# Frame for a five-inch FPV quadcopter

**Who and why**
- We sell racing and freestyle equipment through specialist dealers. Pilots buy a bare frame and fit their own parts.
- They crash often and repair at the field.

**Volume:** 400 frames a year.

**Must fit**
- 215 mm diagonal between motors; 127 mm propellers, sweeping up to 25 mm above the motor's seat.
- 2204 to 2306 motors, up to 29 mm across: four M3 screws on 16 to 19 mm circles. The usual M3 x 8 must enter the motor 2.5 to 3.5 mm.
- Circuit boards on 30.5 mm (M3) or 20 mm (M2) square patterns, with 25 mm clear height.
- Camera with a 19 mm square case and M2 side screws, tilting from level to 50° up.
- Video antenna on a 1/4-36 SMA socket.
- Two receiver aerials, each guarded over 80 mm, at least 50° apart and clear of the propellers.
- 300 g battery underneath on a 20 mm strap, with its lead tied down.

**Loads, for a 600 g craft**
- Thrust: 12 N per motor, lifting the motor's seat no more than 0.5 mm.
- Landing on one motor position: 120 N, no lasting bend.
- Landing upside down: 300 N, softened. The craft should tip, not lie flat.
- Battery pull: 25 N.
- Beyond these loads, an arm must not break off with its motor or leave splinters.
- In an edge-on slide the frame, not the motor's bell, meets the ground.

**Mass:** 109 g bare, with hardware.

**Service**
- Any one arm can be replaced with hand keys and no alignment jig, while the others stay in place.
- Metric screws throughout.

**Environment:** wet grass, mud and dust.

The designer's answer:

**What a crash asks of an arm**

The motors sit 107.5 mm from the centre. Thrust is the small load, at 12 N. Landing is the large one: 600 g stopped at 20 g is 118 N on one motor, which matches the brief's 120 N. The 300 N on the roof is the same craft stopped at 50 g.

Material comes first, because mass and overload pull against each other. Carbon-epoxy sheet is the obvious choice, at about 1.6 g/cm³ against 2.8 for aluminium. But it fails by snapping, and the brief wants an overloaded arm to keep its motor and leave no splinters. Aluminium 7075-T6 yields near 500 MPa and then bends. I take it for all the flat pieces and accept a fight over grams.

The arm is 5 mm thick, so an M3 x 8 enters the motor 3 mm. The shank is 9 mm wide. Left solid, its section is 45 mm². I pocket it from below to a 1.5 mm floor and let the side walls thin from 2.8 mm near the clamp to 1.2 mm at 76 mm from the centre, as the bending falls. The section there is 22 mm², half the solid one, with a modulus of about 13 mm³. A 120 N landing gives 120 × 31.5 / 13 = 290 MPa. Near the pocket's inner end it is about 265 MPa, so the metal is evenly used. Lasting bend starts near 200 N at the motor.

For stiffness, the free length beyond the clamp is 65 mm and the second moment averages about 60 mm⁴. Thrust lifts the motor by 12 × 65³ / (3 × 71,700 × 60) = 0.26 mm.

The pad has four radial slots, 3.2 mm wide, for both motor circles. Full-thickness seats surround them, so the pockets don't change the screw length. Beyond them, toward the tip and in the horns, the floor is 0.8 mm. Two horns run out past the motor. They reach about 102 mm fore or aft and 95 mm sideways from the centre, where a 29 mm bell reaches 90.5 mm.

**Four arms that come out singly**

A one-piece X would save screws, but one bent arm would scrap it. I clamp four separate arms between two 2 mm plates. Each arm has two M3 screws on its centre line, 15 mm apart. The inner one falls on the 30.5 mm board pattern, so it also carries a nylon board spacer.

The two screws set the arm's angle. With ordinary 3.2 mm holes the motor could wander 0.2 / 15 × 78 = 1 mm. I make the arm's holes 3.05 mm, which brings that to about 0.26 mm with a full-size screw, and more with a thin one.

Loose nuts would need a spanner under the boards. Hardened press nuts go into the main plate from above instead, and the screws come up from below and pull the nut heads down onto it.

The arm roots are cut back to leave a way 20.6 mm wide and 5 mm high, and the battery strap runs through it. The lower plate carries a slotted tongue at the tail for the battery lead's tie, and 4.5 mm holes that pass the M2 screws of a small board.

**Nose, roof and tail**

Each arm has a prong that carries a standoff, which keeps the standoffs off the main plate. They are bought, 30 mm long, and leave 28 mm between main and top plate. The front pair stands about 3 mm outside the propeller circles.

The camera hangs between two 2 mm plates with 19.2 mm between their faces. A 19 mm square case has a half diagonal of 13.4 mm, so with its pivot 16 mm above the arms it can turn fully within the 30 mm. There is a hole above and a slot below for other cameras. The plates are 30.05 mm high, 0.05 mm proud of the standoffs, so the top screws clamp them.

A blow on the fin lands about 9.5 mm behind the centre, between standoffs 77.5 mm apart. The moment is 300 × 52 × 25.5 / 77.5 = 5.1 N·m. The top plate's 20 × 2 mm waist has a modulus of 13.3 mm³, so the stress is 385 MPa. A narrower waist soon runs out of margin: 15 mm would see 510 MPa.

A flat pad over the roof would soften a landing but let the craft lie flat. I shape the TPU cover into a fin about 17 mm high, hollow and ribbed so that it gives. Behind it is a bowl for the video antenna.

The aerials run in two nylon tubes, 3 mm across and 95 mm long. A TPU holder pushed over the rear standoffs points them 38° outward and 36° up, which puts them 60° apart. Each tube crosses the propeller's edge about 33 mm above the motor seats. The sockets are open at the inner end, so the aerials thread in from the frame.

**Making four hundred**

Dies for this many outlines make no sense at 400 sets. The flat pieces are milled from 5 and 2 mm sheet in one set-up each, underside up, then anodised black. Pocket corners are 1.5 mm or more, to suit a 3 mm cutter. The price of pocketing one face is that left and right arms are different pieces; a flat arm could simply be turned over.

The two TPU pieces are moulded. Filament printing would suit the volume, but a fin blow tries to part the layers, and the holder's grip depends on 0.15 mm of stretch. Both shapes open along one direction, with draft on the sleeves, the fin and its ribs. Only the tube sockets slant across it, so they are drilled afterwards. The tubes are sawn from stock. Standoffs, spacers, screws, press nuts and tube caps are bought.

Assembly goes upward: lower plate, arms, main plate with its nuts, the eight arm screws, spacers, standoffs, holder, camera plates, top plate, cover, then tubes and caps. Screws into metal get medium threadlocker.

**Check against the brief**

- **Motors and propellers:** met. The diagonal is 215 mm, both screw circles fit, and screw entry is 3 mm. The propellers clear the standoffs by 3 mm and pass 8 mm under the tubes.
- **Boards and video antenna:** met. Both patterns are there, with 28 mm of height, or 26.5 mm above the nut heads. The nylon spacers under a large board take 6 mm of that. The socket has a 6.5 mm hole.
- **Camera:** the case clears through the full tilt in the middle slot. With the pivot fully forward, its screws need low heads to clear the front standoffs. Long lenses are to be tested.
- **Aerials:** met, with 88 mm of tube beyond each socket and 60° between them.
- **Battery:** met. The way takes the strap, the tongue's slot takes the lead's tie, and 25 N puts about 20 MPa into the lower plate. With a small board, its M2 heads hang into the way and leave about 3 mm of height for the strap, which has to come out before they can be turned.
- **Thrust:** 0.26 mm by calculation, within 0.5 mm. Give in the clamp is to be tested.
- **120 N landing:** with the load on the motor's axis, the arm holds with a factor of 1.7. On the tip of the long horn the target is missed, as shown below. The clamp is to be drop tested.
- **300 N on the roof:** the top plate holds with a factor of 1.3. The whole path, the softening and the tipping are to be tested.
- **Overload:** the material bends before it breaks; a whole arm is to be tested.
- **Edge-on slide:** the horns reach past the bell by nearly 5 mm at the sides and more fore and aft. Their strength is to be tested.
- **Arm change:** it takes a 2 mm hex key, 5 and 5.5 mm spanners and no jig; every screw is M3. A rear arm needs its spacer and three screws out. A front arm also needs the top plate and its camera plate lifted. The spacer sits under the boards, so these are lifted first, and the neighbouring arms' screws may need easing. The rear standoffs are round and give a spanner no grip, so whether their threadlocked screws come out alone is to be tested.
- **Mass:** missed. I estimate 122 to 125 g against 109 g, with about 56 g in the arms. That is what I pay for arms that bend. The buyer has to say whether this mass, plus what stronger shanks add, is acceptable; if not, the choice of aluminium must be reopened.
- **Wet and mud:** to be tested. The plates are anodised and all the screws are zinc-plated, the four top ones too, which might rust first if left plain.

One weak spot remains. If the 120 N lands on the tip of the long horn, bending in the shank rises to about 445 MPa, and the open section twists as well. That takes it past yield and leaves a slight set. The brief allows none, so the shank's side walls must be thicker toward the motor. How thick is to be worked out for bending and twist together, and it costs grams.

The model that follows doesn't have the thicker walls yet, and release waits for them, for the tests still open above and for the buyer's answer on mass.

design.py (build123d, millimetres) builds the pieces and their assembly, and ends with product, the parts list, where each made piece names the folder of its shop programs. Its other words: bodies: what moves as one, the first standing still; joins: how the copies of a body hold; joints: a tree, each at 0 in the pose drawn; after: joints that move first; lifted: off the floor for this move; order: each copy with the way it comes from, and how far; show: about six seconds of the product at work; comes_out: pulls right out; hosted: borne by the machine named in part_of; part_of: the larger machine; carries: the load of its use; yearly: how many are made in a year; spec: the ratings, loads, sizes and flows of such a product.

FILE: design.py
"""Five-inch FPV quadcopter frame, sold bare. The nose points to -x."""

from math import cos, radians, sin, sqrt, tan

from build123d import *


# Frame
WHEELBASE = 215
MOTOR_R = WHEELBASE / 2
ARM_ANGLE = 45
ARM_T = 5
PLATE_T = 2
CUT_PLAY = 0.1
SHEET = "aluminium 7075-T6"
SOFT_PLASTIC = "TPU"
DRAFT = tan(radians(1))
TUBE_PLASTIC = "PA6"

# Standard faces
M3, M3_PITCH, M3_CLEAR, M2_CLEAR = 3, 0.5, 3.2, 2.2
M3_FITTED = 3.05  # in the arm roots: the two screws, which stand in the press nuts, clock an arm within 0.2 degrees
STACK = 30.5  # large board pattern, M3
SMALL_STACK = 20  # small board pattern, M2
SMALL_STACK_ACCESS_D = 4.5  # passes M2 heads and a key through the lower plate
MOTOR_PCD = (16, 19)  # 2204 to 2306 motors, on four M3 x 8 through the arm's full thickness
MOTOR_CLIP_D = 8
CAMERA_GAP = 19.2  # 19 mm micro camera; it tilts 0 to 50 degrees in the middle slot
SMA_D = 6.5  # SMA bulkhead socket, 1/4-36

# Screws (ISO 7380) and press nuts
HEAD_D, HEAD_H, KEY_AF, KEY_DEPTH = 5.7, 1.65, 2, 1.1
OUTER_SCREW_L, INNER_SCREW_L, FOOT_SCREW_L, TOP_SCREW_L = 10, 14, 10, 8
NUT_D, NUT_H = 6, 1.5
NUT_SEAT_D, NUT_SHANK_L = 4.2, 1.9
NUT_SHANK_D = 4.25  # a knurl, 4.5 over its teeth, that bites into the seat; drawn plain
INNER_R = STACK / sqrt(2)
ROOT_PITCH = 15  # between an arm's two screws
OUTER_R = INNER_R + ROOT_PITCH

# Standoffs
STANDOFF_L = 30
FRONT_X, FRONT_Y = -42.5, STACK / 2
REAR_X, REAR_Y = 35, 14
HEX_AF, HEX_L, WAIST_D, WAIST_CONE = 5, 5.5, 4.6, 1.2
REAR_D = 5
THREAD_L = 7
LEAD_IN = 0.3

# Levels
LOWER_Z = HEAD_H
ARM_Z = LOWER_Z + PLATE_T
MAIN_Z = ARM_Z + ARM_T
NUT_Z = MAIN_Z + PLATE_T
TOP_Z = MAIN_Z + STANDOFF_L
COVER_Z = TOP_Z + PLATE_T

# Main and lower plate
LOBE_HALF, LOBE_END, LOBE_R, BAY_R = 6, 42.5, 3, 18
TONGUE_HALF, TONGUE_ROOT_R = 7, 3
TONGUE_TIP = [(45.5, TONGUE_HALF, 1.8), (45.5, 4.1, 1.2), (41.5, 2.5, 3.2)]  # corners as x, y, radius
TONGUE_SLOT_X, TONGUE_SLOT_W, TONGUE_SLOT_R = (20, 36), 4.2, 1.6  # takes the battery lead's tie
HUB_POCKET_D, HUB_POCKET_DEPTH = 23, 1  # under the main plate
HUB_WINDOW_D, LOBE_WINDOW = 18, (8, 6, 2)  # in the lower plate; length, width and corner radius

# Arms: corners as distance from the centre, offset toward the long horn, radius
SHANK_HALF = 4.5
ROOT_END, ROOT_R = 17, 2
STRAP_WAY = 20.6  # between the front and rear roots, for a 20 mm battery strap
SHOULDER = [(44, -SHANK_HALF, 3), (41.5, -LOBE_HALF, 3)]
PAD = [
    (93, SHANK_HALF, 9), (98.6, 11.5, 8), (102.8, 13.8, 2), (106.6, 8.8, 4.5), (118.5, 15.4, 20),
    (127, 22, 1.1), (120.4, 5, 16), (120.4, -2.4, 7), (126.6, -7.2, 1.5), (125.4, -9.7, 1.2),
    (119, -9.9, 14), (112.8, -13.2, 1.3), (110, -9.7, 3.5), (105.6, -9.7, 3.5), (102.8, -13.6, 2),
    (98.6, -11.5, 8), (93, -SHANK_HALF, 9),
]
# Prongs: corners as distance fore or aft, distance sideways, radius
NOSE_PRONG_INNER = 6.2
EYE_R = 3.6  # from the front standoff's screw to the prong's edge
NOSE_PRONG = [(EYE_R - FRONT_X, NOSE_PRONG_INNER, 3.5), (EYE_R - FRONT_X, FRONT_Y + EYE_R, 3.5), (41.2, FRONT_Y + EYE_R, 3.5), (35.4, 15.2, 5)]
NOSE_PRONG_THROAT = (28, 5)  # distance ahead and radius where it leaves the shank
TAIL_PRONG_HALF, TAIL_PRONG_R, TAIL_PRONG_ROOT_R = 3.7, 3.5, 1.5
# Pockets under the arms. The shank is solid at the clamp, and its flanks thin toward the motor as the bending falls
ARM_FLOOR, POCKET_R, CLIP_RING_D = 1.5, 1.6, 10
MOTOR_SEAT_W, MOTOR_SEAT_R = 5.2, 1.5  # stands round each motor slot and bears the screw's head; width and root radius
PAD_FLOOR = 0.8  # between the seats and in the horns
SHANK_POCKET = [(50, 1.7, POCKET_R), (76, 3.3, 20), (93.6, 3.3, 10), (99.3, 10.4, 6)]
PAD_POCKET = [
    (102.5, 11.9, POCKET_R), (106.4, 7.6, 5), (119, 14.5, 10), (124.8, 19, POCKET_R), (119.4, 5.2, 16), (119.4, -2.9, 8), (126.8, -8.6, POCKET_R),
    (118.7, -8.9, 12), (113.1, -11.7, POCKET_R), (110.6, -8.7, 4), (105, -8.7, 4), (102.5, -12.1, POCKET_R),
]
ROOT_POCKET = [(25, -4.3, POCKET_R), (32.5, -4.3, POCKET_R)]
NOSE_POCKET = [(29, 17, 4), (33.4, 14.4, POCKET_R), (33.4, 7.5, POCKET_R), (18.4, 7.5, POCKET_R), (16, 9.9, POCKET_R), (20.7, 14.6, 3)]
TAIL_POCKET = [(26.6, 19.4, POCKET_R), (26.6, 16.4, 2), (31.6, 16.4, POCKET_R), (31.6, 11.6, POCKET_R), (20.6, 11.6, POCKET_R), (20.2, 15.2, 3)]

# Camera plates
CAMERA_X, CAMERA_L = -37.8, 12.4
CAMERA_Y = (CAMERA_GAP + PLATE_T) / 2
CAMERA_H = STANDOFF_L + 0.05  # proud of the standoffs, so that the top screws clamp the plates
CAMERA_HOLE = (1, 20)  # from the plate's middle and its foot
CAMERA_SLOTS = [(-0.3, 16, 4.4), (0.3, 12, 6.2)]  # the same, and length
TAB_L, TAB_H, TAB_LEAD, TAB_RELIEF_D = 6, 1.8, 0.4, 1.8
TAB_SLOT_W, TAB_SLOT_L = PLATE_T + CUT_PLAY, TAB_L + CUT_PLAY

# Top plate and cover: corners of one half as x, y, radius
TOP_OUTLINE = [
    (-36.7, 4.6, 1.5), (-46.1, 8, 3), (-46.1, 18.8, 3.6), (-40.6, 18.8, 3), (-37.6, 15.8, 4), (-26.4, 15.8, 3),
    (-22.4, 10, 4), (21.2, 10, 5), (24.6, 13.2, 1.5), (28, 13.6, 3), (33, 17.6, 3), (38.5, 17.6, 3.5),
    (38.5, 10.6, 5), (46.5, 5.3, 1.8), (45.9, 3, 1.2), (34.6, 2.4, 1.5),
]
SMA_X = 27.5
TOP_WINDOW_X, TOP_WINDOW = -28.5, (10, 17, 2)  # under the cover; length, width and corner radius
COVER_T, COVER_HOLE_D = 1.4, 3.4
HEAD_SEAT_D, HEAD_SEAT_DEPTH = 5.8, 0.7
DISH_D, DISH_FLOOR_D, DISH_DEPTH = 12.6, 9.6, 0.6  # takes the SMA socket's nut
# Fin: x, half width at the foot, half width and height of the ridge above the skin
FIN = [
    (-40, 15.6, 15.4, -0.1), (-32, 15, 12.9, 2.3), (-24, 11.6, 9.6, 4.9), (-16, 9.9, 6.4, 7.6),
    (-8, 9.8, 4, 10.7), (0, 9.8, 2.4, 14), (8, 9.8, 1.5, 17.6), (16, 9.8, 1.2, 21.2), (24, 9.8, 1.2, 24.8),
]
FIN_SINK = 0.4  # the fin's sections start this far down in the skin
FIN_TIP_R = 2
SCOOP_R, SCOOP_BLEND = 18, 11  # room round the video antenna
# Valley in the ridge: x, half width of its floor, height of its floor above the skin
VALLEY = [(-41, 4.2, -0.3), (-33, 3, 1), (-20, 1.4, 5.1), (-6, 0.2, 11.7)]
VALLEY_DEPTH, VALLEY_FLARE = 3, 4
# The fin is hollow and ribbed, so that it gives in a blow: x, half width at the foot, half width and height of the roof
FIN_HOLLOW = [(-28, 8.2, 8, 1.8), (-16, 8.2, 5.2, 6.2), (-8, 8.2, 3.2, 10), (0, 8.2, 1.6, 13.2), (8, 8.2, 1, 16), (20, 8.2, 1, 16)]
FIN_WALL, FIN_RIB_T, FIN_RIBS_X = 2, 1.2, (-14, -5, 3)

# Antenna holder, tubes and caps
SLEEVE_D, SLEEVE_FOOT_D = 9, 8.4
SLEEVE_GRIP_D, SLEEVE_GRIP_L = REAR_D - 0.15, 4  # stretches over the standoff's top
SLEEVE_BORE, SLEEVE_MOUTH_D = REAR_D + 0.05, REAR_D + 0.5  # below the grip and at the foot
HOLDER_H = STANDOFF_L + 0.2  # the top plate squeezes it onto the arms
BRIDGE_X, BRIDGE_W, BRIDGE_T = 37, 6, 4
SOCKET_MOUTH = (43.7, 10.7, 27.3)  # x, y, height above the holder's foot
TUBE_SPREAD, TUBE_RISE = 38, 36  # degrees from the centre line and from the level
SOCKET_W, SOCKET_R, SOCKET_DEPTH, SOCKET_FLOOR = 6.2, 1, 7, 1.2
WING_TIP, WING_R = (47.4, 10.4), 2.8
TUBE_D, TUBE_BORE, TUBE_L = 3, 2, 95
# The sockets slant across the mould's pulls and are drilled. Their inner ends grip the tube, which slides with about 15 N
SOCKET_GRIP_D, SOCKET_GUIDE_D, SOCKET_GUIDE_L = TUBE_D - 0.15, TUBE_D + 0.1, 3.5
DRILL_POINT = 0.6  # length of a 118 degree point, times the radius
CAP_BORE = TUBE_D - 0.1
CAP_L, CAP_WALL, CAP_GRIP, CAP_TAPER = 14, 0.7, 5, 2
CAP_TIP_D, CAP_TIP_R = 3.8, 1.8

# Nylon spacers
SPACER_AF, SPACER_H, SPACER_STUD = 5.5, 6, 6
SPACER_THREAD = 5  # the inner screw enters 3.5; the next length would bottom

STANDOFF_PLACES = [(x, side * y) for x, y in ((FRONT_X, FRONT_Y), (REAR_X, REAR_Y)) for side in (-1, 1)]
ON_BASE = (Align.CENTER, Align.CENTER, Align.MIN)


def rounded(corners):
    """A face through corners given as x, y, radius."""
    with BuildSketch() as sketch:
        with BuildLine():
            FilletPolyline([c[:2] for c in corners], radius=[c[2] for c in corners], close=True)
        make_face()
    return sketch.sketch


def other_side(half):
    return [(x, -y, r) for x, y, r in reversed(half)]


def both_sides(half):
    return half + other_side(half)


def turned(corners, angle):
    c, s = cos(radians(angle)), sin(radians(angle))
    return [(x * c - y * s, x * s + y * c, r) for x, y, r in corners]


def on_arm(corners):
    """Corners given fore or aft and sideways, in the arm's own axes."""
    return turned([(along, -side, r) for along, side, r in corners], ARM_ANGLE)


def diagonal(radius):
    return PolarLocations(radius, 4, ARM_ANGLE)


def cross_corners():
    """The X of the clamp plates, from the rear bay round."""
    lobe = [(LOBE_HALF, -LOBE_HALF, BAY_R), (LOBE_END, -LOBE_HALF, LOBE_R), (LOBE_END, LOBE_HALF, LOBE_R)]
    return [c for k in range(4) for c in turned(lobe, ARM_ANGLE + 90 * k)]


def tab_slot():
    """Square-ended for a camera plate's tab, with a relief for the cutter in each corner."""
    with BuildSketch() as slot:
        Rectangle(TAB_SLOT_L, TAB_SLOT_W)
        with GridLocations(TAB_SLOT_L - TAB_RELIEF_D, TAB_SLOT_W, 2, 2):
            Circle(TAB_RELIEF_D / 2)
    return slot.sketch


def motor_face(centre_d, slot_w):
    """A circle on the motor's axis and a slot at each of its four screws."""
    with BuildSketch() as face:
        with Locations((MOTOR_R, 0)):
            Circle(centre_d / 2)
            with diagonal(sum(MOTOR_PCD) / 4):
                SlotCenterToCenter((MOTOR_PCD[1] - MOTOR_PCD[0]) / 2, slot_w)
    return face.sketch


def outer_pockets():
    """The shank's pocket, then the pad's: what the cutter reaches round the clip's ring and the motor screws' seats."""
    with BuildSketch() as pockets:
        add(rounded([*SHANK_POCKET, *PAD_POCKET, *other_side(SHANK_POCKET)]))
        offset(amount=-MOTOR_SEAT_R)
        add(motor_face(CLIP_RING_D + 2 * MOTOR_SEAT_R, MOTOR_SEAT_W + 2 * MOTOR_SEAT_R), mode=Mode.SUBTRACT)
        offset(amount=MOTOR_SEAT_R)
    return pockets.faces().sort_by(Axis.X)


def arm_blank(prong, prong_pocket, standoff):
    """Pad, shank and root. The root's outer corner is cut back to the strap's way."""
    way = STRAP_WAY / sqrt(2)
    root = [(way + LOBE_HALF, -LOBE_HALF, ROOT_R), (ROOT_END, way - ROOT_END, ROOT_R)]
    shank_pocket, *pad_pockets = outer_pockets()
    with BuildPart() as arm:
        with BuildSketch():
            add(rounded([*PAD, *SHOULDER, *root, *prong]))
        extrude(amount=ARM_T)
        with BuildSketch():
            add(shank_pocket)
            add(rounded([*reversed(on_arm(prong_pocket)), *reversed(ROOT_POCKET)]))
        extrude(amount=ARM_T - ARM_FLOOR, mode=Mode.SUBTRACT)
        with BuildSketch():
            add(pad_pockets)
        extrude(amount=ARM_T - PAD_FLOOR, mode=Mode.SUBTRACT)
        with BuildSketch():
            add(motor_face(MOTOR_CLIP_D, M3_CLEAR))
            with Locations((INNER_R, 0), (OUTER_R, 0)):
                Circle(M3_FITTED / 2)
            with Locations(on_arm([(*standoff, 0)])[0][:2]):
                Circle(M3_CLEAR / 2)
        extrude(amount=ARM_T, mode=Mode.SUBTRACT)
    return arm.part


def other_hand(arm):
    with BuildPart() as other:
        add(arm)
        mirror(about=Plane.XZ, mode=Mode.REPLACE)
    return other.part


def make_front_arm():
    """The right one. Its nose prong carries a standoff and a camera plate."""
    ahead, throat_r = NOSE_PRONG_THROAT
    root = (ROOT_END * sqrt(2) - NOSE_PRONG_INNER, NOSE_PRONG_INNER, ROOT_R)
    throat = (ahead, ahead - SHANK_HALF * sqrt(2), throat_r)
    with BuildPart() as arm:
        add(arm_blank(on_arm([root, *NOSE_PRONG, throat]), NOSE_POCKET, (-FRONT_X, FRONT_Y)))
        with BuildSketch():
            with Locations(on_arm([(-CAMERA_X, CAMERA_Y, 0)])[0][:2]):
                add(tab_slot(), rotation=ARM_ANGLE)
        extrude(amount=ARM_T, mode=Mode.SUBTRACT)
    return arm.part


def make_mirrored_front_arm():
    return other_hand(make_front_arm())


def make_rear_arm():
    """The left one. Its tail prong carries a standoff."""
    inner, outer, tip = REAR_Y - TAIL_PRONG_HALF, REAR_Y + TAIL_PRONG_HALF, REAR_X + TAIL_PRONG_HALF
    flank = LOBE_HALF * sqrt(2)
    prong = on_arm([(inner + flank, inner, ROOT_R), (tip, inner, TAIL_PRONG_R), (tip, outer, TAIL_PRONG_R), (outer + flank, outer, TAIL_PRONG_ROOT_R)])
    return arm_blank([(ROOT_END, LOBE_HALF, ROOT_R), *prong, *other_side(SHOULDER)], TAIL_POCKET, (REAR_X, REAR_Y))


def make_mirrored_rear_arm():
    return other_hand(make_rear_arm())


def make_main_plate():
    with BuildPart() as plate:
        with BuildSketch():
            add(rounded(cross_corners()))
        extrude(amount=PLATE_T)
        Cylinder(HUB_POCKET_D / 2, HUB_POCKET_DEPTH, align=ON_BASE, mode=Mode.SUBTRACT)
        with diagonal(INNER_R), Locations((0, 0), (ROOT_PITCH, 0)):
            Hole(NUT_SEAT_D / 2)
        with GridLocations(SMALL_STACK, SMALL_STACK, 2, 2):
            Hole(M2_CLEAR / 2)
    return plate.part


def make_lower_plate():
    """The same X, with a slotted tongue for the battery lead in the rear bay."""
    tongue = [*reversed(TONGUE_TIP), (TONGUE_HALF + LOBE_HALF * sqrt(2), TONGUE_HALF, TONGUE_ROOT_R)]
    with BuildPart() as plate:
        with BuildSketch():
            add(rounded([*tongue, *cross_corners()[1:], *other_side(tongue)]))
            with Locations((sum(TONGUE_SLOT_X) / 2, 0)):
                RectangleRounded(TONGUE_SLOT_X[1] - TONGUE_SLOT_X[0], TONGUE_SLOT_W, TONGUE_SLOT_R, mode=Mode.SUBTRACT)
            Circle(HUB_WINDOW_D / 2, mode=Mode.SUBTRACT)
            with diagonal(INNER_R + ROOT_PITCH / 2):
                RectangleRounded(*LOBE_WINDOW, mode=Mode.SUBTRACT)
        extrude(amount=PLATE_T)
        with diagonal(INNER_R), Locations((0, 0), (ROOT_PITCH, 0)):
            Hole(M3_CLEAR / 2)
        with GridLocations(SMALL_STACK, SMALL_STACK, 2, 2):
            Hole(SMALL_STACK_ACCESS_D / 2)
    return plate.part


def make_top_plate():
    with BuildPart() as plate:
        with BuildSketch():
            add(rounded(both_sides(TOP_OUTLINE)))
            with Locations((CAMERA_X, CAMERA_Y), (CAMERA_X, -CAMERA_Y)):
                add(tab_slot(), mode=Mode.SUBTRACT)
            with Locations((TOP_WINDOW_X, 0)):
                RectangleRounded(*TOP_WINDOW, mode=Mode.SUBTRACT)
        extrude(amount=PLATE_T)
        with Locations(STANDOFF_PLACES):
            Hole(M3_CLEAR / 2)
        with Locations((SMA_X, 0)):
            Hole(SMA_D / 2)
    return plate.part


def make_camera_plate():
    """Drawn lying: y is its height. M2 screws clamp the camera at one of three heights."""
    with BuildPart() as plate:
        with BuildSketch() as sketch:
            with Locations((0, CAMERA_H / 2)):
                Rectangle(CAMERA_L, CAMERA_H)
                Rectangle(TAB_L, CAMERA_H + 2 * TAB_H)
                rows = sketch.vertices().group_by(Axis.Y)
                chamfer(rows[0] + rows[-1], TAB_LEAD)
                with GridLocations(TAB_L + TAB_RELIEF_D, CAMERA_H, 2, 2):
                    Circle(TAB_RELIEF_D / 2, mode=Mode.SUBTRACT)
            with Locations(CAMERA_HOLE):
                Circle(M2_CLEAR / 2, mode=Mode.SUBTRACT)
            for x, y, length in CAMERA_SLOTS:
                with Locations((x, y)):
                    SlotOverall(length, M2_CLEAR, mode=Mode.SUBTRACT)
        extrude(amount=PLATE_T)
    return plate.part


def tapped_ends():
    """The room of an M3 thread in each end of a standoff."""
    with BuildPart() as holes:
        with BuildSketch(Plane.XZ):
            Polygon((0, 0), (M3 / 2 + LEAD_IN, 0), (M3 / 2, LEAD_IN), (M3 / 2, THREAD_L), (0, THREAD_L + M3 / 2), align=None)
        revolve(axis=Axis.Z)
        mirror(about=Plane.XY.offset(STANDOFF_L / 2))
    return holes.part


def make_front_standoff():
    corner = HEX_AF / sqrt(3)
    with BuildPart() as standoff:
        with BuildSketch():
            RegularPolygon(HEX_AF / 2, 6, major_radius=False)
        extrude(amount=STANDOFF_L)
        with BuildSketch(Plane.XZ):
            Polygon((corner + LEAD_IN, HEX_L), (corner + LEAD_IN, STANDOFF_L - HEX_L), (corner, STANDOFF_L - HEX_L),
                    (WAIST_D / 2, STANDOFF_L - HEX_L - WAIST_CONE), (WAIST_D / 2, HEX_L + WAIST_CONE), (corner, HEX_L), align=None)
        revolve(axis=Axis.Z, mode=Mode.SUBTRACT)
        add(tapped_ends(), mode=Mode.SUBTRACT)
    return standoff.part


def make_rear_standoff():
    with BuildPart() as standoff:
        Cylinder(REAR_D / 2, STANDOFF_L, align=ON_BASE)
        chamfer(standoff.edges().filter_by(GeomType.CIRCLE), LEAD_IN)
        add(tapped_ends(), mode=Mode.SUBTRACT)
    return standoff.part


def scoop(wall=0):
    """The bowl round the video antenna, grown by a wall."""
    floor, height, radius = COVER_T - FIN_SINK / 2 - wall, 2 * FIN[-1][3], SCOOP_R + wall
    with BuildPart() as bowl:
        with BuildSketch(Plane.XZ) as section:
            with Locations((SMA_X, floor)):
                Polygon((0, 0), (radius - SCOOP_BLEND * DRAFT, 0), (radius + (height - SCOOP_BLEND) * DRAFT, height), (0, height), align=None)
            fillet(section.vertices().group_by(Axis.Y)[0].sort_by(Axis.X)[-1], SCOOP_BLEND + wall)
        revolve(axis=Axis((SMA_X, 0, 0), (0, 0, 1)))
    return bowl.part


def fin_hollow():
    """The cells under the fin."""
    height = FIN[-1][3]
    with BuildPart() as hollow:
        for x, foot, roof, rise in FIN_HOLLOW:
            with BuildSketch(Plane.YZ.offset(x)):
                Polygon((-foot, 0), (foot, 0), (roof, rise), (-roof, rise), align=None)
        loft(ruled=True)
        add(scoop(FIN_WALL), mode=Mode.SUBTRACT)
        with BuildSketch(Plane.XZ), Locations([(x, 0) for x in FIN_RIBS_X]):
            edge, root = FIN_RIB_T / 2, FIN_RIB_T / 2 + height * DRAFT
            Polygon((-edge, 0), (edge, 0), (root, height), (-root, height), align=None)
        extrude(amount=FRONT_Y, both=True, mode=Mode.SUBTRACT)
    return hollow.part


def fin_cover_outside():
    outline = rounded(both_sides(TOP_OUTLINE))
    height, base = 2 * FIN[-1][3], COVER_T - FIN_SINK
    with BuildPart() as fin:
        for x, foot, ridge, rise in FIN:
            with BuildSketch(Plane.YZ.offset(x)):
                Polygon((-foot, base), (foot, base), (ridge, COVER_T + rise), (-ridge, COVER_T + rise), align=None)
        loft()
        for x, half, floor in VALLEY:
            with BuildSketch(Plane.YZ.offset(x)), Locations((0, COVER_T + floor)):
                Polygon((-half, 0), (half, 0), (half + VALLEY_FLARE, VALLEY_DEPTH), (-half - VALLEY_FLARE, VALLEY_DEPTH), align=None)
        loft(mode=Mode.SUBTRACT)
        add(scoop(), mode=Mode.SUBTRACT)
        fillet(fin.edges().sort_by(Axis.Z)[-1], FIN_TIP_R)
        extrude(outline, amount=height, dir=(0, 0, 1), mode=Mode.INTERSECT)
    with BuildPart() as cover:
        extrude(outline, amount=COVER_T, dir=(0, 0, 1))
        add(fin.part)
        with Locations([(x, y, COVER_T - HEAD_SEAT_DEPTH) for x, y in STANDOFF_PLACES]):
            Cylinder(HEAD_SEAT_D / 2, HEAD_H, align=ON_BASE, mode=Mode.SUBTRACT)
            Hole(COVER_HOLE_D / 2)
        with Locations((SMA_X, 0, COVER_T - DISH_DEPTH)):
            Cone(DISH_FLOOR_D / 2, DISH_D / 2, DISH_DEPTH, align=ON_BASE, mode=Mode.SUBTRACT)
            Hole(SMA_D / 2)
    return cover.part


def make_fin_cover():
    """A soft skin on the top plate, with the fin that cushions the craft and tips it when it lands on its back."""
    with BuildPart() as cover:
        add(fin_cover_outside())
        add(fin_hollow(), mode=Mode.SUBTRACT)
    return cover.part


def socket_plane(side, foot=0):
    """At a socket's mouth: z runs out along the tube, x lies level."""
    x, y, z = SOCKET_MOUTH
    spread, rise = radians(side * TUBE_SPREAD), radians(TUBE_RISE)
    return Plane((x, side * y, foot + z), x_dir=(-sin(spread), cos(spread), 0), z_dir=(cos(rise) * cos(spread), cos(rise) * sin(spread), sin(rise)))


def sleeve_section(d, tip, z):
    """The sleeve's circle and the wing's round tip, joined by their tangents."""
    centre, reach = Vector(REAR_X, REAR_Y), Vector(tip) - Vector(REAR_X, REAR_Y)
    along, big = reach.normalized(), d / 2
    lean = (big - WING_R) / reach.length
    left, right = (along * lean + Vector(-along.Y, along.X) * side * sqrt(1 - lean**2) for side in (1, -1))
    with BuildSketch(Plane.XY.offset(z)) as section:
        with BuildLine():
            ThreePointArc(centre + left * big, centre - along * big, centre + right * big)
            Line(centre + right * big, centre + reach + right * WING_R)
            ThreePointArc(centre + reach + right * WING_R, centre + reach + along * WING_R, centre + reach + left * WING_R)
            Line(centre + reach + left * WING_R, centre + left * big)
        make_face()
    return section.sketch


def holder_blank():
    """Two sleeves for the rear standoffs, each with a wing that carries a tube's socket, joined by a bridge."""
    mouth = socket_plane(1)
    centre = Vector(REAR_X, REAR_Y)
    foot_tip = centre + (Vector(WING_TIP) - centre).normalized() * (SLEEVE_FOOT_D / 2 - WING_R + LEAD_IN)
    length, grip = SOCKET_DEPTH + SOCKET_FLOOR, HOLDER_H - SLEEVE_GRIP_L
    with BuildPart() as slant:  # the wing's top; the sleeve's rim stays whole
        with Locations(mouth):
            Box(HOLDER_H, HOLDER_H, HOLDER_H, align=ON_BASE)
        with Locations(centre):
            Cylinder(SLEEVE_D / 2 + CUT_PLAY, 2 * HOLDER_H, align=ON_BASE, mode=Mode.SUBTRACT)
    with BuildPart() as holder:
        with BuildSketch(mouth.offset(LEAD_IN)):
            with Locations((-SOCKET_W / 2, -SOCKET_W / 2)):
                RectangleRounded(SOCKET_W + SOCKET_R, 3 * SOCKET_W, SOCKET_R, align=Align.MIN)
        extrude(amount=-length - LEAD_IN)
        split(bisect_by=Plane.YZ.offset(BRIDGE_X - BRIDGE_W / 2), keep=Keep.TOP)
        loft([sleeve_section(SLEEVE_FOOT_D, foot_tip, 0), sleeve_section(SLEEVE_D, WING_TIP, HOLDER_H)], ruled=True)
        with Locations((BRIDGE_X, 0, HOLDER_H)):
            Box(BRIDGE_W, REAR_Y, BRIDGE_T, align=(Align.CENTER, Align.MIN, Align.MAX))
        add(slant.part, mode=Mode.SUBTRACT)
        split(bisect_by=Plane.XY.offset(HOLDER_H), keep=Keep.BOTTOM)
        with BuildSketch(Plane.XZ.offset(-REAR_Y)), Locations((REAR_X, 0)):
            Polygon((0, 0), (SLEEVE_MOUTH_D / 2 + LEAD_IN, 0), (SLEEVE_MOUTH_D / 2, LEAD_IN), (SLEEVE_BORE / 2, grip - LEAD_IN),
                    (SLEEVE_GRIP_D / 2, grip), (SLEEVE_GRIP_D / 2, HOLDER_H), (0, HOLDER_H), align=None)
        revolve(axis=Axis((REAR_X, REAR_Y, 0), (0, 0, 1)), mode=Mode.SUBTRACT)
        mirror(about=Plane.XZ)
    return holder.part


def make_antenna_holder():
    """Each tube stops on its socket's floor, and the aerial passes through it."""
    guide, grip, bore, through = SOCKET_GUIDE_D / 2, SOCKET_GRIP_D / 2, TUBE_BORE / 2, SOCKET_DEPTH + SOCKET_FLOOR
    with BuildPart() as holder:
        add(holder_blank())
        for mouth in (socket_plane(-1), socket_plane(1)):
            with BuildSketch(mouth * Plane.XZ):
                Polygon((0, 0), (0, -through), (bore, -through), (bore, -SOCKET_DEPTH - (grip - bore) * DRILL_POINT), (grip, -SOCKET_DEPTH),
                        (grip, -SOCKET_GUIDE_L - (guide - grip) * DRILL_POINT), (guide, -SOCKET_GUIDE_L), (guide, 0), align=None)
            revolve(axis=Axis(mouth.origin, mouth.z_dir), mode=Mode.SUBTRACT)
    return holder.part


def make_antenna_tube():
    with BuildPart() as tube:
        with BuildSketch():
            Circle(TUBE_D / 2)
            Circle(TUBE_BORE / 2, mode=Mode.SUBTRACT)
        extrude(amount=TUBE_L)
    return tube.part


def make_tube_cap():
    """Dip-moulded vinyl, stretched where it sits on the tube."""
    tip, bore = CAP_TIP_D / 2, CAP_BORE / 2
    with BuildPart() as cap:
        with BuildSketch(Plane.XZ) as wall:
            Polygon((0, 0), (bore + CAP_WALL, 0), (bore + CAP_WALL, CAP_GRIP), (tip, CAP_GRIP + CAP_TAPER), (tip, CAP_L), (0, CAP_L), align=None)
            fillet(wall.vertices().group_by(Axis.Y)[-1].sort_by(Axis.X)[-1], CAP_TIP_R)
            fillet(wall.vertices().group_by(Axis.Y)[0].sort_by(Axis.X)[-1], CAP_WALL / 2)
            Polygon((0, 0), (bore, 0), (bore, CAP_GRIP), (tip - CAP_WALL, CAP_GRIP), (tip - CAP_WALL, CAP_L - tip), (0, CAP_L - CAP_WALL), align=None, mode=Mode.SUBTRACT)
        revolve(axis=Axis.Z)
    return cap.part


def make_stack_spacer():
    with BuildPart() as spacer:
        with BuildSketch():
            RegularPolygon(SPACER_AF / 2, 6, major_radius=False)
        extrude(amount=SPACER_H)
        Cylinder(M3 / 2, SPACER_H + SPACER_STUD, align=ON_BASE)
        chamfer(spacer.edges().sort_by(Axis.Z)[-1], LEAD_IN)
        Cylinder(M3 / 2, SPACER_THREAD, align=ON_BASE, mode=Mode.SUBTRACT)
    return spacer.part


def make_press_nut():
    with BuildPart() as nut:
        Cylinder(NUT_D / 2, NUT_H, align=ON_BASE)
        chamfer(nut.edges().sort_by(Axis.Z)[-1], LEAD_IN / 2)
        Cylinder(NUT_SHANK_D / 2, NUT_SHANK_L, align=(Align.CENTER, Align.CENTER, Align.MAX))
        chamfer(nut.edges().sort_by(Axis.Z)[0], LEAD_IN)
        with Locations((0, 0, NUT_H)):
            CounterSinkHole(M3 / 2, M3 / 2 + LEAD_IN, counter_sink_angle=90)
    return nut.part


def make_screw(length):
    """ISO 7380 M3 button head."""
    rim, crown = 0.25, 1.2
    with BuildPart() as screw:
        with BuildSketch(Plane.XZ):
            with BuildLine():
                Polyline((crown, HEAD_H), (0, HEAD_H), (0, -length), (M3 / 2 - LEAD_IN, -length), (M3 / 2, LEAD_IN - length),
                         (M3 / 2, 0), (HEAD_D / 2, 0), (HEAD_D / 2, rim))
                RadiusArc((HEAD_D / 2, rim), (crown, HEAD_H), -M3)
            make_face()
        revolve(axis=Axis.Z)
        with BuildSketch(Plane.XY.offset(HEAD_H)):
            RegularPolygon(KEY_AF / 2, 6, major_radius=False)
        extrude(amount=-KEY_DEPTH, mode=Mode.SUBTRACT)
    return screw.part


if __name__ == "__main__":
    camera_plate, front_standoff, rear_standoff = make_camera_plate(), make_front_standoff(), make_rear_standoff()
    tube, cap, spacer, nut = make_antenna_tube(), make_tube_cap(), make_stack_spacer(), make_press_nut()
    outer_screw, inner_screw = make_screw(OUTER_SCREW_L), make_screw(INNER_SCREW_L)
    foot_screw, top_screw = make_screw(FOOT_SCREW_L), make_screw(TOP_SCREW_L)
    over = Rot(180, 0, 0)
    inner, outer = diagonal(INNER_R).locations, diagonal(OUTER_R).locations
    sockets = [socket_plane(side, MAIN_Z).location for side in (-1, 1)]

    assembly = Compound(children=[
        Pos(0, 0, LOWER_Z) * make_lower_plate(),  # Lower plate-1
        Pos(0, 0, ARM_Z) * Rot(0, 0, 180 - ARM_ANGLE) * make_front_arm(),  # Front arm-1
        Pos(0, 0, ARM_Z) * Rot(0, 0, 180 + ARM_ANGLE) * make_mirrored_front_arm(),  # Mirrored front arm-1
        Pos(0, 0, ARM_Z) * Rot(0, 0, -ARM_ANGLE) * make_rear_arm(),  # Rear arm-1
        Pos(0, 0, ARM_Z) * Rot(0, 0, ARM_ANGLE) * make_mirrored_rear_arm(),  # Mirrored rear arm-1
        Pos(0, 0, MAIN_Z) * make_main_plate(),  # Main plate-1
        *[Pos(0, 0, NUT_Z) * place * nut for place in inner + outer],  # Press nut
        *[Pos(0, 0, LOWER_Z) * place * over * inner_screw for place in inner],  # Inner arm screw
        *[Pos(0, 0, LOWER_Z) * place * over * outer_screw for place in outer],  # Outer arm screw
        *[Pos(0, 0, NUT_Z + NUT_H) * place * spacer for place in inner],  # Stack spacer
        *[Pos(x, y, MAIN_Z) * front_standoff for x, y in STANDOFF_PLACES[:2]],  # Front standoff
        *[Pos(x, y, MAIN_Z) * rear_standoff for x, y in STANDOFF_PLACES[2:]],  # Rear standoff
        *[Pos(x, y, ARM_Z) * over * foot_screw for x, y in STANDOFF_PLACES],  # Foot screw
        *[Pos(CAMERA_X, side * CAMERA_Y + PLATE_T / 2, MAIN_Z) * Rot(90, 0, 0) * camera_plate for side in (-1, 1)],  # Camera plate
        Pos(0, 0, MAIN_Z) * make_antenna_holder(),  # Antenna holder-1
        Pos(0, 0, TOP_Z) * make_top_plate(),  # Top plate-1
        Pos(0, 0, COVER_Z) * make_fin_cover(),  # Fin cover-1
        *[Pos(x, y, COVER_Z + COVER_T - HEAD_SEAT_DEPTH) * top_screw for x, y in STANDOFF_PLACES],  # Top screw
        *[place * Pos(0, 0, -SOCKET_DEPTH) * tube for place in sockets],  # Antenna tube
        *[place * Pos(0, 0, TUBE_L - SOCKET_DEPTH - CAP_GRIP) * cap for place in sockets],  # Tube cap
    ])


def copies(name, count):
    return [f"{name}-{k + 1}" for k in range(count)]


def routed(folder):
    return {"folder": folder, "material": SHEET, "finish": "#26272a anodised aluminium"}


def thread(male, start, end):
    return {"male": male, "d": M3, "pitch": M3_PITCH, "from": [0, 0, start], "to": [0, 0, end]}


def standoff(shape, colour):
    return {"bought": f"{shape} aluminium standoff M3 x {STANDOFF_L}, female-female", "material": "aluminium 6061-T6", "finish": f"{colour} anodised aluminium",
            "grams": 1.2, "threads": [thread(False, 0, THREAD_L), thread(False, STANDOFF_L, STANDOFF_L - THREAD_L)]}


def pad(arm):
    return [*(side * MOTOR_R / sqrt(2) for side in PADS[arm]), MAIN_Z]


def unscrews(name, place, way, travel):
    return {"name": name, "type": "screw", "on": "frame", "moves": name, "at": [*place, NUT_Z], "axis": way, "pitch": M3_PITCH, "range": [0, travel * TURNS], "comes_out": True}


TURNS = 360 / M3_PITCH  # degrees a millimetre
SPACER_OFF, ARM_OUT = 5, 40
INNER_OUT, SHORT_OUT = INNER_SCREW_L + 1, OUTER_SCREW_L + 1
INNER_PLACE, OUTER_PLACE = [(r / sqrt(2), -r / sqrt(2)) for r in (INNER_R, OUTER_R)]  # the rear left arm's screws
SPACER_FREE = {"spacer": (SPACER_OFF + INNER_OUT) * TURNS}
SCREWS_FREE = {"inner screw": INNER_OUT * TURNS, "outer screw": SHORT_OUT * TURNS, "foot screw": SHORT_OUT * TURNS}
THRUST = 12  # newtons from a 2306 motor at full throttle
LANDING, FIN_BLOW = 120, 300  # newtons: a 600 g craft stopped at 20 g on one pad, and at 50 g on its fin
BATTERY_PULL = 25  # newtons: a 300 g battery under full thrust
PADS = {"Front arm-1": (-1, 1), "Mirrored front arm-1": (-1, -1), "Rear arm-1": (1, -1), "Mirrored rear arm-1": (1, 1)}
UP, DOWN = [0, 0, 1], [0, 0, -1]
TUBE_WAYS = [list(socket_plane(side).z_dir) for side in (-1, 1)]

product = {
    "name": "5-inch FPV quadcopter frame",
    "part_of": "FPV quadcopter",
    "yearly": 400,
    "pieces": {
        "Lower plate": routed("lower_plate"),
        "Front arm": routed("front_arm"),
        "Mirrored front arm": routed("mirrored_front_arm"),
        "Rear arm": routed("rear_arm"),
        "Mirrored rear arm": routed("mirrored_rear_arm"),
        "Main plate": routed("main_plate"),
        "Top plate": routed("top_plate"),
        "Camera plate": routed("camera_plate"),
        "Front standoff": standoff("waisted hexagon", "#a8927a"),
        "Rear standoff": standoff("round", "#9a62b8"),
        "Fin cover": {"folder": "fin_cover", "material": SOFT_PLASTIC, "finish": "white plastic"},
        "Antenna holder": {"folder": "antenna_holder", "material": SOFT_PLASTIC, "finish": "white plastic"},
        "Antenna tube": {"folder": "antenna_tube", "material": TUBE_PLASTIC, "finish": "black plastic"},
        "Tube cap": {"bought": "vinyl end cap 3 x 14", "material": "TPE", "finish": "black plastic", "grams": 0.1},
        "Stack spacer": {"bought": "nylon hexagon spacer M3 x 6 + 6, male-female", "material": "PA6", "finish": "white plastic", "grams": 0.2,
                         "hosted": True,  # its stud takes the buyer's boards and their nuts
                         "threads": [thread(False, 0, SPACER_THREAD), thread(True, SPACER_H, SPACER_H + SPACER_STUD)]},
        "Press nut": {"bought": "knurled press nut M3 for 2 mm sheet, hardened", "material": "stainless steel 420", "finish": "stainless steel", "grams": 0.35,
                      "threads": [thread(False, NUT_H, -NUT_SHANK_L)]},
        "Inner arm screw": {"bought": f"ISO7380 M3x{INNER_SCREW_L}", "finish": "zinc steel"},
        "Outer arm screw": {"bought": f"ISO7380 M3x{OUTER_SCREW_L}", "finish": "zinc steel"},
        "Foot screw": {"bought": f"ISO7380 M3x{FOOT_SCREW_L}", "finish": "zinc steel"},
        "Top screw": {"bought": f"ISO7380 M3x{TOP_SCREW_L}", "finish": "zinc steel"},
    },
    # The frame is sold without drives or wiring, and nothing on it moves in flight. The joints are those of an arm change:
    # the arm's spacer and three screws come off, and it slides out. A front arm also needs the top plate and its camera plate lifted.
    # All four arms come out so, with the neighbours' screws eased if the plates pinch; only the rear left one is jointed
    "bodies": {
        "frame": [],
        "spacer": ["Stack spacer-4"],
        "inner screw": ["Inner arm screw-4"],
        "outer screw": ["Outer arm screw-4"],
        "foot screw": ["Foot screw-3"],
        "arm": ["Rear arm-1"],
    },
    # Screws that enter metal go in with medium threadlocker, which comes undone with a key and is listed as no join
    "joins": [
        *[[nut, "Main plate-1", "press"] for nut in copies("Press nut", 8)],
        *[[rod, "Antenna holder-1", "press"] for rod in copies("Rear standoff", 2) + copies("Antenna tube", 2)],
        *[[cap, tube, "press"] for cap, tube in zip(copies("Tube cap", 2), copies("Antenna tube", 2))],
    ],
    "joints": [
        unscrews("spacer", INNER_PLACE, UP, SPACER_OFF + INNER_OUT) | {"on": "inner screw"},
        unscrews("inner screw", INNER_PLACE, DOWN, INNER_OUT) | {"after": SPACER_FREE, "lifted": True},
        unscrews("outer screw", OUTER_PLACE, DOWN, SHORT_OUT) | {"lifted": True},
        unscrews("foot screw", (REAR_X, -REAR_Y), DOWN, SHORT_OUT) | {"lifted": True},
        {"name": "arm", "type": "slide", "on": "frame", "moves": "arm", "at": [*OUTER_PLACE, ARM_Z + ARM_T / 2], "axis": [1, -1, 0], "range": [0, ARM_OUT],
         "comes_out": True, "after": SPACER_FREE | SCREWS_FREE},
    ],
    "show": [
        {"move": {"spacer": SPACER_OFF * TURNS}, "seconds": 0.7},
        {"move": SPACER_FREE | SCREWS_FREE, "seconds": 1},
        {"move": {"arm": ARM_OUT}, "seconds": 1.3},
        {"move": {"arm": 0}, "seconds": 1.3},
        {"move": {"spacer": SPACER_OFF * TURNS} | dict.fromkeys(SCREWS_FREE, 0), "seconds": 1},
        {"move": {"spacer": 0}, "seconds": 0.7},
    ],
    "order": [
        {"put": ["Lower plate-1"]},
        {"put": list(PADS), "from": UP, "travel": 10},
        {"group": "main plate", "steps": [{"put": ["Main plate-1"]}, {"put": copies("Press nut", 8), "from": UP, "travel": 5}]},
        {"put": ["@main plate"], "from": UP, "travel": 10},
        {"put": copies("Inner arm screw", 4) + copies("Outer arm screw", 4), "from": DOWN, "travel": 20},
        {"put": copies("Stack spacer", 4), "from": UP, "travel": 10},
        {"put": copies("Front standoff", 2) + copies("Rear standoff", 2), "from": UP, "travel": 10},
        {"put": copies("Foot screw", 4), "from": DOWN, "travel": 20},
        {"put": ["Antenna holder-1"], "from": UP, "travel": 35},
        {"put": copies("Camera plate", 2), "from": UP, "travel": 35},
        {"put": ["Top plate-1"], "from": UP, "travel": 10},
        {"put": ["Fin cover-1"], "from": UP, "travel": 10},
        {"put": copies("Top screw", 4), "from": UP, "travel": 15},
        *[{"put": [name], "from": way, "travel": 15} for kind in ("Antenna tube", "Tube cap") for name, way in zip(copies(kind, 2), TUBE_WAYS)],
    ],
    "carries": [{"on": ["Lower plate-1"], "newtons": BATTERY_PULL}],
    "spec": {
        "grams": 109,
        "mates": [["Main plate-1", f"holes {STACK}"], ["Main plate-1", f"holes {SMALL_STACK}"]],
        "loads": [
            *[{"on": arm, "newtons": THRUST, "way": UP, "at": pad(arm)} for arm in PADS],
            *[{"on": arm, "newtons": LANDING, "way": UP, "at": pad(arm)} for arm in ("Front arm-1", "Rear arm-1")],
            {"on": "Top plate-1", "newtons": FIN_BLOW, "way": DOWN, "at": [SMA_X - SCOOP_R, 0, COVER_Z]},
        ],
    },
}
